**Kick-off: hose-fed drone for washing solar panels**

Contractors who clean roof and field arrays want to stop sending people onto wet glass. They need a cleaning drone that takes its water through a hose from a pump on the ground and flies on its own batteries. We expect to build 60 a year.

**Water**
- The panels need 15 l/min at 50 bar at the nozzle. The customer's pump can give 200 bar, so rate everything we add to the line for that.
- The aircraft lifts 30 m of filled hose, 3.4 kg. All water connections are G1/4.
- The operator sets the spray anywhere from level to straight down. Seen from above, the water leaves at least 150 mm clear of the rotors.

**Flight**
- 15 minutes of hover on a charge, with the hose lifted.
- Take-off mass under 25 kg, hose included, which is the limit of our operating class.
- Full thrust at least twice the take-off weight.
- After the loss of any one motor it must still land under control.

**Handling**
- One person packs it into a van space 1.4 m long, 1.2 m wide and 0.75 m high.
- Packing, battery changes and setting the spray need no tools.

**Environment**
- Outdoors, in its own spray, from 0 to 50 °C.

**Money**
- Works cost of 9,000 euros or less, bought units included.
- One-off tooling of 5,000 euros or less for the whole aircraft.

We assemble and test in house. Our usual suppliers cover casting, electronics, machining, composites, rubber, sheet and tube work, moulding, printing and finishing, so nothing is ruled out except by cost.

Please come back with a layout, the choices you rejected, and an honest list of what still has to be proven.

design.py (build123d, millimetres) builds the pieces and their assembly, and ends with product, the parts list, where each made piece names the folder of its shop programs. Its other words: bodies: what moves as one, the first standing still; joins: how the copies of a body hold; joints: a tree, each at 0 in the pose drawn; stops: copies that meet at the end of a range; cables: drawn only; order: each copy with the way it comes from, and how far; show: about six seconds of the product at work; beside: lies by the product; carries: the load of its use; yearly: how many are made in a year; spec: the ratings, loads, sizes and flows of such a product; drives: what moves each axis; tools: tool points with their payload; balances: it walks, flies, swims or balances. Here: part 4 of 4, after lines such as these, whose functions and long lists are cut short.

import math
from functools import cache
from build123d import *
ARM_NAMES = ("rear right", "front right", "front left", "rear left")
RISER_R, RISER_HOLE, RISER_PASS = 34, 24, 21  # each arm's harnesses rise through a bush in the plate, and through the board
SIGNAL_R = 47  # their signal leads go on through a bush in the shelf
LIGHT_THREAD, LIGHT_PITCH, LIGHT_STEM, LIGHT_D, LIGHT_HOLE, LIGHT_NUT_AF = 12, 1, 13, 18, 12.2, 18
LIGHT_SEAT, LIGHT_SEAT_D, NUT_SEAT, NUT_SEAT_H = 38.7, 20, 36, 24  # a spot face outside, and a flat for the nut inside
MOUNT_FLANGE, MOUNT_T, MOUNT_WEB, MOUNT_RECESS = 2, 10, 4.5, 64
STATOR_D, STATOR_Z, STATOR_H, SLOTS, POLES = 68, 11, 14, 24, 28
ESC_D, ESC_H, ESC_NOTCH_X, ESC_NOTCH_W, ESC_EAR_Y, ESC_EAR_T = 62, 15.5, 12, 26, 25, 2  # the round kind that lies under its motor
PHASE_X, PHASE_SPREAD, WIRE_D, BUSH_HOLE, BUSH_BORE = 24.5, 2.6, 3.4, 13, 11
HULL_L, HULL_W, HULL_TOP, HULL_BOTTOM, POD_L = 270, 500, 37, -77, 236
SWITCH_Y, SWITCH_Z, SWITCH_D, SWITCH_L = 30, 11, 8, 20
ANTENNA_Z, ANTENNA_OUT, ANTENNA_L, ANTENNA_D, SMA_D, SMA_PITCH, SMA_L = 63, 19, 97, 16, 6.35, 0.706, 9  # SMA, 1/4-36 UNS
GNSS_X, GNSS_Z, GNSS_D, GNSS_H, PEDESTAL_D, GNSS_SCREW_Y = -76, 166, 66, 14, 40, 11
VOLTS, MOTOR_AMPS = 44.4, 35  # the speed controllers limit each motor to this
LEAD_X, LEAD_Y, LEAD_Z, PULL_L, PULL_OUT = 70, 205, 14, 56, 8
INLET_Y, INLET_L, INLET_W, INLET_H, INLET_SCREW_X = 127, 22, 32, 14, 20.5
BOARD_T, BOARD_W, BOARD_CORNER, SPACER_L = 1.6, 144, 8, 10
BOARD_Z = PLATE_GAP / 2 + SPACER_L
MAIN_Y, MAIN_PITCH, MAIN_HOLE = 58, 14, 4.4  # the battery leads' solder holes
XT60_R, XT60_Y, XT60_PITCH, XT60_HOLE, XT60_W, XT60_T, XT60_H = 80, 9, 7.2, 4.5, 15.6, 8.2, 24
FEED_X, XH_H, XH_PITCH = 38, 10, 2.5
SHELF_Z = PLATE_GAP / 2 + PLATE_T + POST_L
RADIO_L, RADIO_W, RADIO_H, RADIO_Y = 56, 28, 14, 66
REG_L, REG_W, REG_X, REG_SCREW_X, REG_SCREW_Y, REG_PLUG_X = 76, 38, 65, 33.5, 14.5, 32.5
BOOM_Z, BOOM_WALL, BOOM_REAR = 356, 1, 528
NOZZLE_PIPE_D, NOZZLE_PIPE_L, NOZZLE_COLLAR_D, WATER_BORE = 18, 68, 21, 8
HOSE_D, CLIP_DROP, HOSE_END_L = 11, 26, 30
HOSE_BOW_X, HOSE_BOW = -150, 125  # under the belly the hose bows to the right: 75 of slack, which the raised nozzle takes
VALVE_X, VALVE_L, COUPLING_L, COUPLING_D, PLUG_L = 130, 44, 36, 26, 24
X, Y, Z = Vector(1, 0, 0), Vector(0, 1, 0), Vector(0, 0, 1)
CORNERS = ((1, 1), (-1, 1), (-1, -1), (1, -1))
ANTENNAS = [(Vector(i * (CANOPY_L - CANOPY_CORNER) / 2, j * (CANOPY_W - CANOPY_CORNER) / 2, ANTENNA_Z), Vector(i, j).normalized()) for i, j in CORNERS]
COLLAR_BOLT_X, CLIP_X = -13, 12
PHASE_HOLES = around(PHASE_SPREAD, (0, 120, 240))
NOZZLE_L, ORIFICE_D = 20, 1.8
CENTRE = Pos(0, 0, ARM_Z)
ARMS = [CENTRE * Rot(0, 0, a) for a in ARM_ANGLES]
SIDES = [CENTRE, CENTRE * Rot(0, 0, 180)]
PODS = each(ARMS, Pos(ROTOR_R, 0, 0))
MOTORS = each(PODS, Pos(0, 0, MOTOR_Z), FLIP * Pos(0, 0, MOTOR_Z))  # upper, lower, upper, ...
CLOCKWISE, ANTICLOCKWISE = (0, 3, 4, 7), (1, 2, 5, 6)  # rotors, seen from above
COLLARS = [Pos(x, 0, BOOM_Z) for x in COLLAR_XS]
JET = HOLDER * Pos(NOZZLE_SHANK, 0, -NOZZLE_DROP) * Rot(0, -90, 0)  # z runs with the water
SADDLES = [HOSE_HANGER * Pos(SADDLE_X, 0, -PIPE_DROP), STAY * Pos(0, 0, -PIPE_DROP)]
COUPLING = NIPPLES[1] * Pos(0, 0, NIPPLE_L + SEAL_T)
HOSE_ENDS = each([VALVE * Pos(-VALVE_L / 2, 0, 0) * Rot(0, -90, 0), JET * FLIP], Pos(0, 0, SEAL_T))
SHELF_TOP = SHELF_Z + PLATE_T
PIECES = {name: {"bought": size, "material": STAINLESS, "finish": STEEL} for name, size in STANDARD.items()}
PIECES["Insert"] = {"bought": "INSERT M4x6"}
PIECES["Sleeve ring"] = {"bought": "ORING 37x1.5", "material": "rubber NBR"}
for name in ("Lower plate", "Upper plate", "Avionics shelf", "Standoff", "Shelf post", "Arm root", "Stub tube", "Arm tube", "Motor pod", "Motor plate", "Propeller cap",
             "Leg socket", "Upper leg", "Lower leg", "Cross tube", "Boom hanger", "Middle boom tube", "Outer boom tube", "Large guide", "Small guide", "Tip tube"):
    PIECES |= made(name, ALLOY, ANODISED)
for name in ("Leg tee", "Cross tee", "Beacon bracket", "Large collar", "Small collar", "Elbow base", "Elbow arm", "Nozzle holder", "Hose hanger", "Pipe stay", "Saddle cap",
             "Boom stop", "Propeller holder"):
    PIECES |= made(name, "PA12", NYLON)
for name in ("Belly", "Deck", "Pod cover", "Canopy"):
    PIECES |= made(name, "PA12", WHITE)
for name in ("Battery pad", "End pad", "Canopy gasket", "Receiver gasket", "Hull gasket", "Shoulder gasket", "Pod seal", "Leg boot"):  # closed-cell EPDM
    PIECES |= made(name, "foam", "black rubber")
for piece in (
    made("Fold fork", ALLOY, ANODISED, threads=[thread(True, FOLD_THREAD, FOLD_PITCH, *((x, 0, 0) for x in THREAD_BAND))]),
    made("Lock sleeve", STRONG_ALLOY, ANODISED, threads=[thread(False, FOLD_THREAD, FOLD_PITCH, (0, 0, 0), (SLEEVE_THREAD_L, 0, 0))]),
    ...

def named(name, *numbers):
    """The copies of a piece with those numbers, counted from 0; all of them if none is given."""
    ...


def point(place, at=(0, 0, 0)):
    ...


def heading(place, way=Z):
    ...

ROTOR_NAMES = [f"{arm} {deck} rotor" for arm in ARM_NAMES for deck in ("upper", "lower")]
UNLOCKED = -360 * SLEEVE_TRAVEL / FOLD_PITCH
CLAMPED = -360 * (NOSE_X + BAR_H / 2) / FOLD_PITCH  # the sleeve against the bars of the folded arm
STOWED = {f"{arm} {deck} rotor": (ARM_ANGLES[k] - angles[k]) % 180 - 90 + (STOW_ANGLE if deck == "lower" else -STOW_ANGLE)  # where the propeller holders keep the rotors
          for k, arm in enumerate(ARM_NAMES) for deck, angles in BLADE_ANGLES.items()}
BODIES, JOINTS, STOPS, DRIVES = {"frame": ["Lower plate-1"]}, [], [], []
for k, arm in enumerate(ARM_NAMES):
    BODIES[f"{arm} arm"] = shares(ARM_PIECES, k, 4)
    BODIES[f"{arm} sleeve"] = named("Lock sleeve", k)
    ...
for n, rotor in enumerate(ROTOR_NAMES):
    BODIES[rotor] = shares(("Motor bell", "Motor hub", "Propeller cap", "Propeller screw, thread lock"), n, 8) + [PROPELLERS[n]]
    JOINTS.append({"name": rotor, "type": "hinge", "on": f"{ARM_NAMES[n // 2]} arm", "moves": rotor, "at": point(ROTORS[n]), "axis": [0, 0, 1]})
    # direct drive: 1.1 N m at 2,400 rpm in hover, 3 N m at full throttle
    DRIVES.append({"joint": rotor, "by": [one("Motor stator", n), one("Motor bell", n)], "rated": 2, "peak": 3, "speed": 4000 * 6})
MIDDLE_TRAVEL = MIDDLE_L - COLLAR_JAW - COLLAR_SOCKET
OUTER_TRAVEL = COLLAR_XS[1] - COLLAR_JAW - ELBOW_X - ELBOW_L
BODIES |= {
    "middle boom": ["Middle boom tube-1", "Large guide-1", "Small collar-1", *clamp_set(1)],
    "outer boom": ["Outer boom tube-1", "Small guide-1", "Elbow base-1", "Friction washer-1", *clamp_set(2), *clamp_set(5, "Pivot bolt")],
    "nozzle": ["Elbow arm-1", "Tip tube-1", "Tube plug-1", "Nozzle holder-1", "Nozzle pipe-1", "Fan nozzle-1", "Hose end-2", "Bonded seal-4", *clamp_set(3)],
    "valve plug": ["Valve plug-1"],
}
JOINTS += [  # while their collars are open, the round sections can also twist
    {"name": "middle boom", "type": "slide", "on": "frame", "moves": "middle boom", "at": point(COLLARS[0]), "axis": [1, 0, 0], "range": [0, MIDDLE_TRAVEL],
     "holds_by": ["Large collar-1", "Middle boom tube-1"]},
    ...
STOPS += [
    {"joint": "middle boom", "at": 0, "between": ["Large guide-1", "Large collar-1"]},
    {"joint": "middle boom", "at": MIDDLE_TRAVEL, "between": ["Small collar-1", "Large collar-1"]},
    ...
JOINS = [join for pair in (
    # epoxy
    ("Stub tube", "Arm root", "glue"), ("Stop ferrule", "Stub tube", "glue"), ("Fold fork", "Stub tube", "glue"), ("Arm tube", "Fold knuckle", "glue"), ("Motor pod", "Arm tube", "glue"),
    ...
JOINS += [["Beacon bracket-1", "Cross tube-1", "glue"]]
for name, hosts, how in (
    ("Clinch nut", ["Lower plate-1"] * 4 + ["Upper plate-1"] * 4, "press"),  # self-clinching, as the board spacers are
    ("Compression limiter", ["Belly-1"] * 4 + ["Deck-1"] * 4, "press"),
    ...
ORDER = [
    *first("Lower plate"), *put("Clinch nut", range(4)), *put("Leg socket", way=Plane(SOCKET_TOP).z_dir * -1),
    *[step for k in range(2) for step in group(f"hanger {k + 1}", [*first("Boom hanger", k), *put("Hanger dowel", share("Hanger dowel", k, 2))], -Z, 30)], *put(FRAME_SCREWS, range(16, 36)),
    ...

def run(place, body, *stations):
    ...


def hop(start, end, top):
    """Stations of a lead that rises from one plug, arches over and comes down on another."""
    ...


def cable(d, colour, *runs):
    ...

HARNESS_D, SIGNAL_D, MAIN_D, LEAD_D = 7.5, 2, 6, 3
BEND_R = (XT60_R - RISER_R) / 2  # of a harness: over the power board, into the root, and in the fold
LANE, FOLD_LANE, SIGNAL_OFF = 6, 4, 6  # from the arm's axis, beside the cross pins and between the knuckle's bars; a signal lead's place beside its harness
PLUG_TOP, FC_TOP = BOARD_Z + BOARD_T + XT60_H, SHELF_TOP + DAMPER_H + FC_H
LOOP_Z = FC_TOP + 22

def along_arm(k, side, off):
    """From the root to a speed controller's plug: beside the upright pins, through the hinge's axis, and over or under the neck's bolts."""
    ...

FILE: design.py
# Supply rails, and what hangs on them:
# - 44.4 V (50.4 V charged), 74 A in hover with the hose, 280 A at full throttle: two 12S 13 Ah packs in parallel, 140 A each through its 200 A fuse and plug and 8 AWG leads to the power board.
# - Each motor: its own 40 A blade fuse and XT60 plug, a braided harness with a 14 AWG pair, a plug on the 60 A speed controller in the pod, three phase leads.
#   The controller limits the current to 35 A (3 N m) at any pack voltage. No brake and no encoder: it reports rpm and current.
# - Each speed controller: jacketed signal lead from the flight controller. The upper one also feeds its pod's position light, 5 V 0.2 A.
# - 5 V, 2 A, twice over: a fused feed from the power board to each regulator board, and from there to the flight controller's two power inputs.
# - Battery watch: the third pole of each of these inputs carries 1/19 of the bus voltage. Each pack reports charge, current, cell voltages and temperature by CAN,
#   through the signal pins of its plug. The flight controller warns at 30 % of charge, and lands at 15 % or when a pack drops out.
# - GNSS receiver, control receiver, telemetry radio: 5 V and data in one lead each from the flight controller; a coaxial lead to each antenna.
# - Arming switch: safety input of the flight controller, which cuts all eight motor signals, as the transmitter's motor cut does.
CABLES = []
for k, arm in enumerate(ARMS):
    for side in (1, -1):  # 1: the upper motor
        y = side * FOLD_LANE
        CABLES.append(cable(HARNESS_D, "black", run(arm, "frame", *hop((XT60_R, side * XT60_Y, PLUG_TOP), (RISER_R, y, PLUG_TOP), PLUG_TOP + BEND_R), ((RISER_R, y, BEND_R), -Z)),
                            along_arm(k, side, 0)))
        r, out = RISER_R + SIGNAL_OFF, SIGNAL_R - 4
        CABLES.append(cable(SIGNAL_D, "white", run(arm, "frame", *hop((out - 20, 2 * y, FC_TOP), (out, 2 * y, FC_TOP), FC_TOP + 10), ((out, 2 * y, SHELF_Z), -Z),
                                                   ((out, side * (XT60_Y + 2), PLUG_TOP + 12), -Z), ((r, y, BOARD_Z + 4), -Z), ((r, y, BEND_R), -Z)), along_arm(k, side, SIGNAL_OFF)))
    CABLES.append(cable(LEAD_D, "black", run(PODS[k], f"{ARM_NAMES[k]} arm", ((ESC_NOTCH_X, 6, 0), X), ((LIGHT_SEAT - LIGHT_STEM, 2, 0), X))))
for n, motor in enumerate(MOTORS):
    for (x, y), colour in zip(PHASE_HOLES, ("red", "yellow", "black")):
        bend, seal = PHASE_X - PHASE_SPREAD / 2 - ESC_NOTCH_X, -MOUNT_WEB - 1
        CABLES.append(cable(WIRE_D, colour, run(motor, f"{ARM_NAMES[n // 2]} arm", ((ESC_NOTCH_X, 2 * y, seal - bend), X), ((PHASE_X + x, y, seal), Z), ((PHASE_X + x, y, STATOR_Z - 2.5), Z))))
for side in SIDES:
    rise, plug_back, socket_back = 22, INLET_Y + INLET_L / 2 + PLUG_L, INLET_Y - INLET_L / 2
    for x, d, colour in ((MAIN_PITCH / 2, MAIN_D, "red"), (-MAIN_PITCH / 2, MAIN_D, "black"), (0, LEAD_D, "white")):
        CABLES.append(cable(d, colour, run(side, "frame", ((LEAD_X, LEAD_Y - x, LEAD_Z), -X), ((x + 26, LEAD_Y - x, LEAD_Z), -X), ((x, LEAD_Y - x - 26, LEAD_Z), -Y), ((x, plug_back, LEAD_Z), -Y))))
        if d == MAIN_D:
            CABLES.append(cable(d, colour, run(side, "frame", ((x, socket_back, LEAD_Z), -Y), ((x, MAIN_Y + rise, BOARD_Z - rise), -Y), ((x, MAIN_Y, BOARD_Z), Z))))
    CABLES.append(cable(LEAD_D, "white", run(side, "frame", ((0, socket_back, LEAD_Z), -Y), ((0, socket_back - rise, LEAD_Z + rise), Z),  # the pack's data lead
                                             *hop((0, socket_back - rise, FC_TOP), (8, 22, FC_TOP), FC_TOP + 18))))
    top = SHELF_Z + SPACER_L + BOARD_T + XH_H
    CABLES += [
        cable(LEAD_D, "red", run(side, "frame", ((FEED_X, 0, BOARD_Z + BOARD_T + XH_H), Z), *hop((FEED_X, 0, top), (REG_X, -REG_PLUG_X, top), top + 19))),
        cable(LEAD_D, "red", run(side, "frame", *hop((REG_X, REG_PLUG_X, top), (22, 3, FC_TOP), FC_TOP + 17))),
        cable(LEAD_D, "black", run(side, "frame", *hop((0, RADIO_Y - 6, SHELF_TOP + RADIO_H), (0, 22, FC_TOP), FC_TOP + 14))),
    ]
for (at, out), (i, j) in zip(ANTENNAS, CORNERS):
    z = SHELF_TOP + RADIO_H / 2
    CABLES.append(cable(SIGNAL_D, "black", run(CENTRE, "frame", ((i * RADIO_L / 2, j * RADIO_Y, z), X * i), ((i * 70, j * 84, z - 2), out - Z * 0.3), (at - out * SMA_L, out))))
CABLES += [
    # the receiver's lead has a loop, so that the canopy can be lifted to unplug it
    cable(LEAD_D, "black", run(CENTRE, "frame", ((GNSS_X, 0, GNSS_Z), -Z), ((GNSS_X, 0, LOOP_Z + 12), -Z), ((GNSS_X, -12, LOOP_Z), -Y), ((GNSS_X, -35, LOOP_Z), -Y), ((GNSS_X + 33, -62, LOOP_Z), X),
                               ((-10, -35, LOOP_Z), Y), ((-10, -16, LOOP_Z), Y), ((-10, 0, FC_TOP), -Z))),
    cable(SIGNAL_D, "black", run(CENTRE, "frame", ((HULL_L / 2 - SWITCH_L, SWITCH_Y, SWITCH_Z), -X), ((98, SWITCH_Y, SWITCH_Z + 17), Z), ((98, SWITCH_Y, FC_TOP), Z),
                                 ((72, SWITCH_Y - 6, FC_TOP + 22), (-2, -1, 0)), ((24, 12, FC_TOP + 18), (-2, -1, 0)), ((8, 4, FC_TOP), -Z))),
    # boom hose, DN6, least bend radius 45: from the small collar it runs free to the nozzle, in an arc of 60 or more. It slides in its two clips, but is drawn fast to them
    cable(HOSE_D, "black", run(HOSE_ENDS[0], "frame", ((0, 0, HOSE_END_L), Z)), run(Pos(0, 0, BOOM_Z), "frame", ((HOSE_BOW_X, HOSE_BOW, -HOSE_D), -X)),
          run(COLLARS[0], "frame", ((CLIP_X, 0, -CLIP_DROP), -X)), run(COLLARS[1], "middle boom", ((CLIP_X, 0, -CLIP_DROP), -X)),
          run(HOSE_ENDS[1], "nozzle", ((0, 0, HOSE_END_L), -Z))),
    # riser hose, DN6, 30 m from the pump and foot valve on the ground; only its last half metre is drawn
    cable(HOSE_D, "black", run(COUPLING, "frame", ((0, 0, COUPLING_L + PLUG_L), Z)),
          run(Location(), "frame", ((464, 0, 209), (0.42, 0, -1)), ((508, 0, 82), (0.3, 0, -1)), ((600, 0, HOSE_D / 2), X), ((760, 0, HOSE_D / 2), X))),
]


def spin(turns):
    return {rotor: STOWED[rotor] + 360 * turns * (-1 if n in CLOCKWISE else 1) for n, rotor in enumerate(ROTOR_NAMES)}


def all_arms(joint, value):
    return {f"{arm} {joint}": value for arm in ARM_NAMES}

product = {
    "name": "Hose-fed solar panel cleaning drone (coaxial octocopter)",
    "yearly": 60,
    "pieces": PIECES,
    "bodies": BODIES,
    "joins": JOINS,
    "joints": JOINTS,
    "stops": STOPS,
    "drives": DRIVES,
    "balances": True,
    "beside": named("Propeller holder"),
    "tools": [{"on": "Fan nozzle-1", "at": point(JET, (0, 0, NOZZLE_PIPE_L + NOZZLE_L)), "payload_kg": 0},
              {"on": "Hose hanger-1", "at": point(SADDLES[0]), "payload_kg": 3.4}],  # 30 m of filled hose; the nozzle carries only its jet's thrust
    "carries": [{"on": ["Coupling socket-1"], "newtons": 34}],
    "cables": CABLES,
    "order": ORDER,
    "show": [
        {"move": {"nozzle pitch": 45, "valve": 90}, "seconds": 0.5},
        {"move": {"nozzle pitch": -15, "valve": 0}, "seconds": 0.6},
        {"move": spin(2), "seconds": 0.7},
        {"move": spin(12), "seconds": 2.4, "steady": True},
        {"move": spin(13), "seconds": 0.6},
        {"move": {**all_arms("lock", UNLOCKED), "valve": 90, "middle boom": MIDDLE_TRAVEL / 2, "outer boom": OUTER_TRAVEL / 2}, "seconds": 0.7},
        {"move": all_arms("fold", 90), "seconds": 1},
        {"move": all_arms("lock", CLAMPED), "seconds": 0.3},
    ],
    "spec": {
        "grams": 18100,
        "volts": VOLTS, "watts": 3300, "run_hours": 0.25, "use": "outdoor, wet", "celsius": [0, 50], "rpm": 2400,
        "loads": [{"on": "Motor pod-1", "newtons": 165, "way": [0, 0, 1]},  # a rotor pair at full throttle
                  {"on": "Fan nozzle-1", "newtons": 25, "way": heading(JET, -Z)}, {"in": "Inlet pipe-1", "bar": 200}, {"in": "Nozzle pipe-1", "bar": 200}],
        # 200 bar is the line's rating; on glass it runs at 50 bar and 15 l/min
        "flows": [{"of": "water", "bar": 200, "in": point(COUPLING, (0, 0, COUPLING_L + PLUG_L - 2)), "out": point(HOSE_ENDS[0], (0, 0, HOSE_END_L - 2)),
                   "open": {"valve": 0}, "shut": {"valve": 90}, "bore": 5},
                  {"of": "water", "bar": 200, "in": point(HOSE_ENDS[1], (0, 0, HOSE_END_L - 2)), "out": point(JET, (0, 0, NOZZLE_PIPE_L + NOZZLE_L - 8)), "bore": 5}],
    },
}
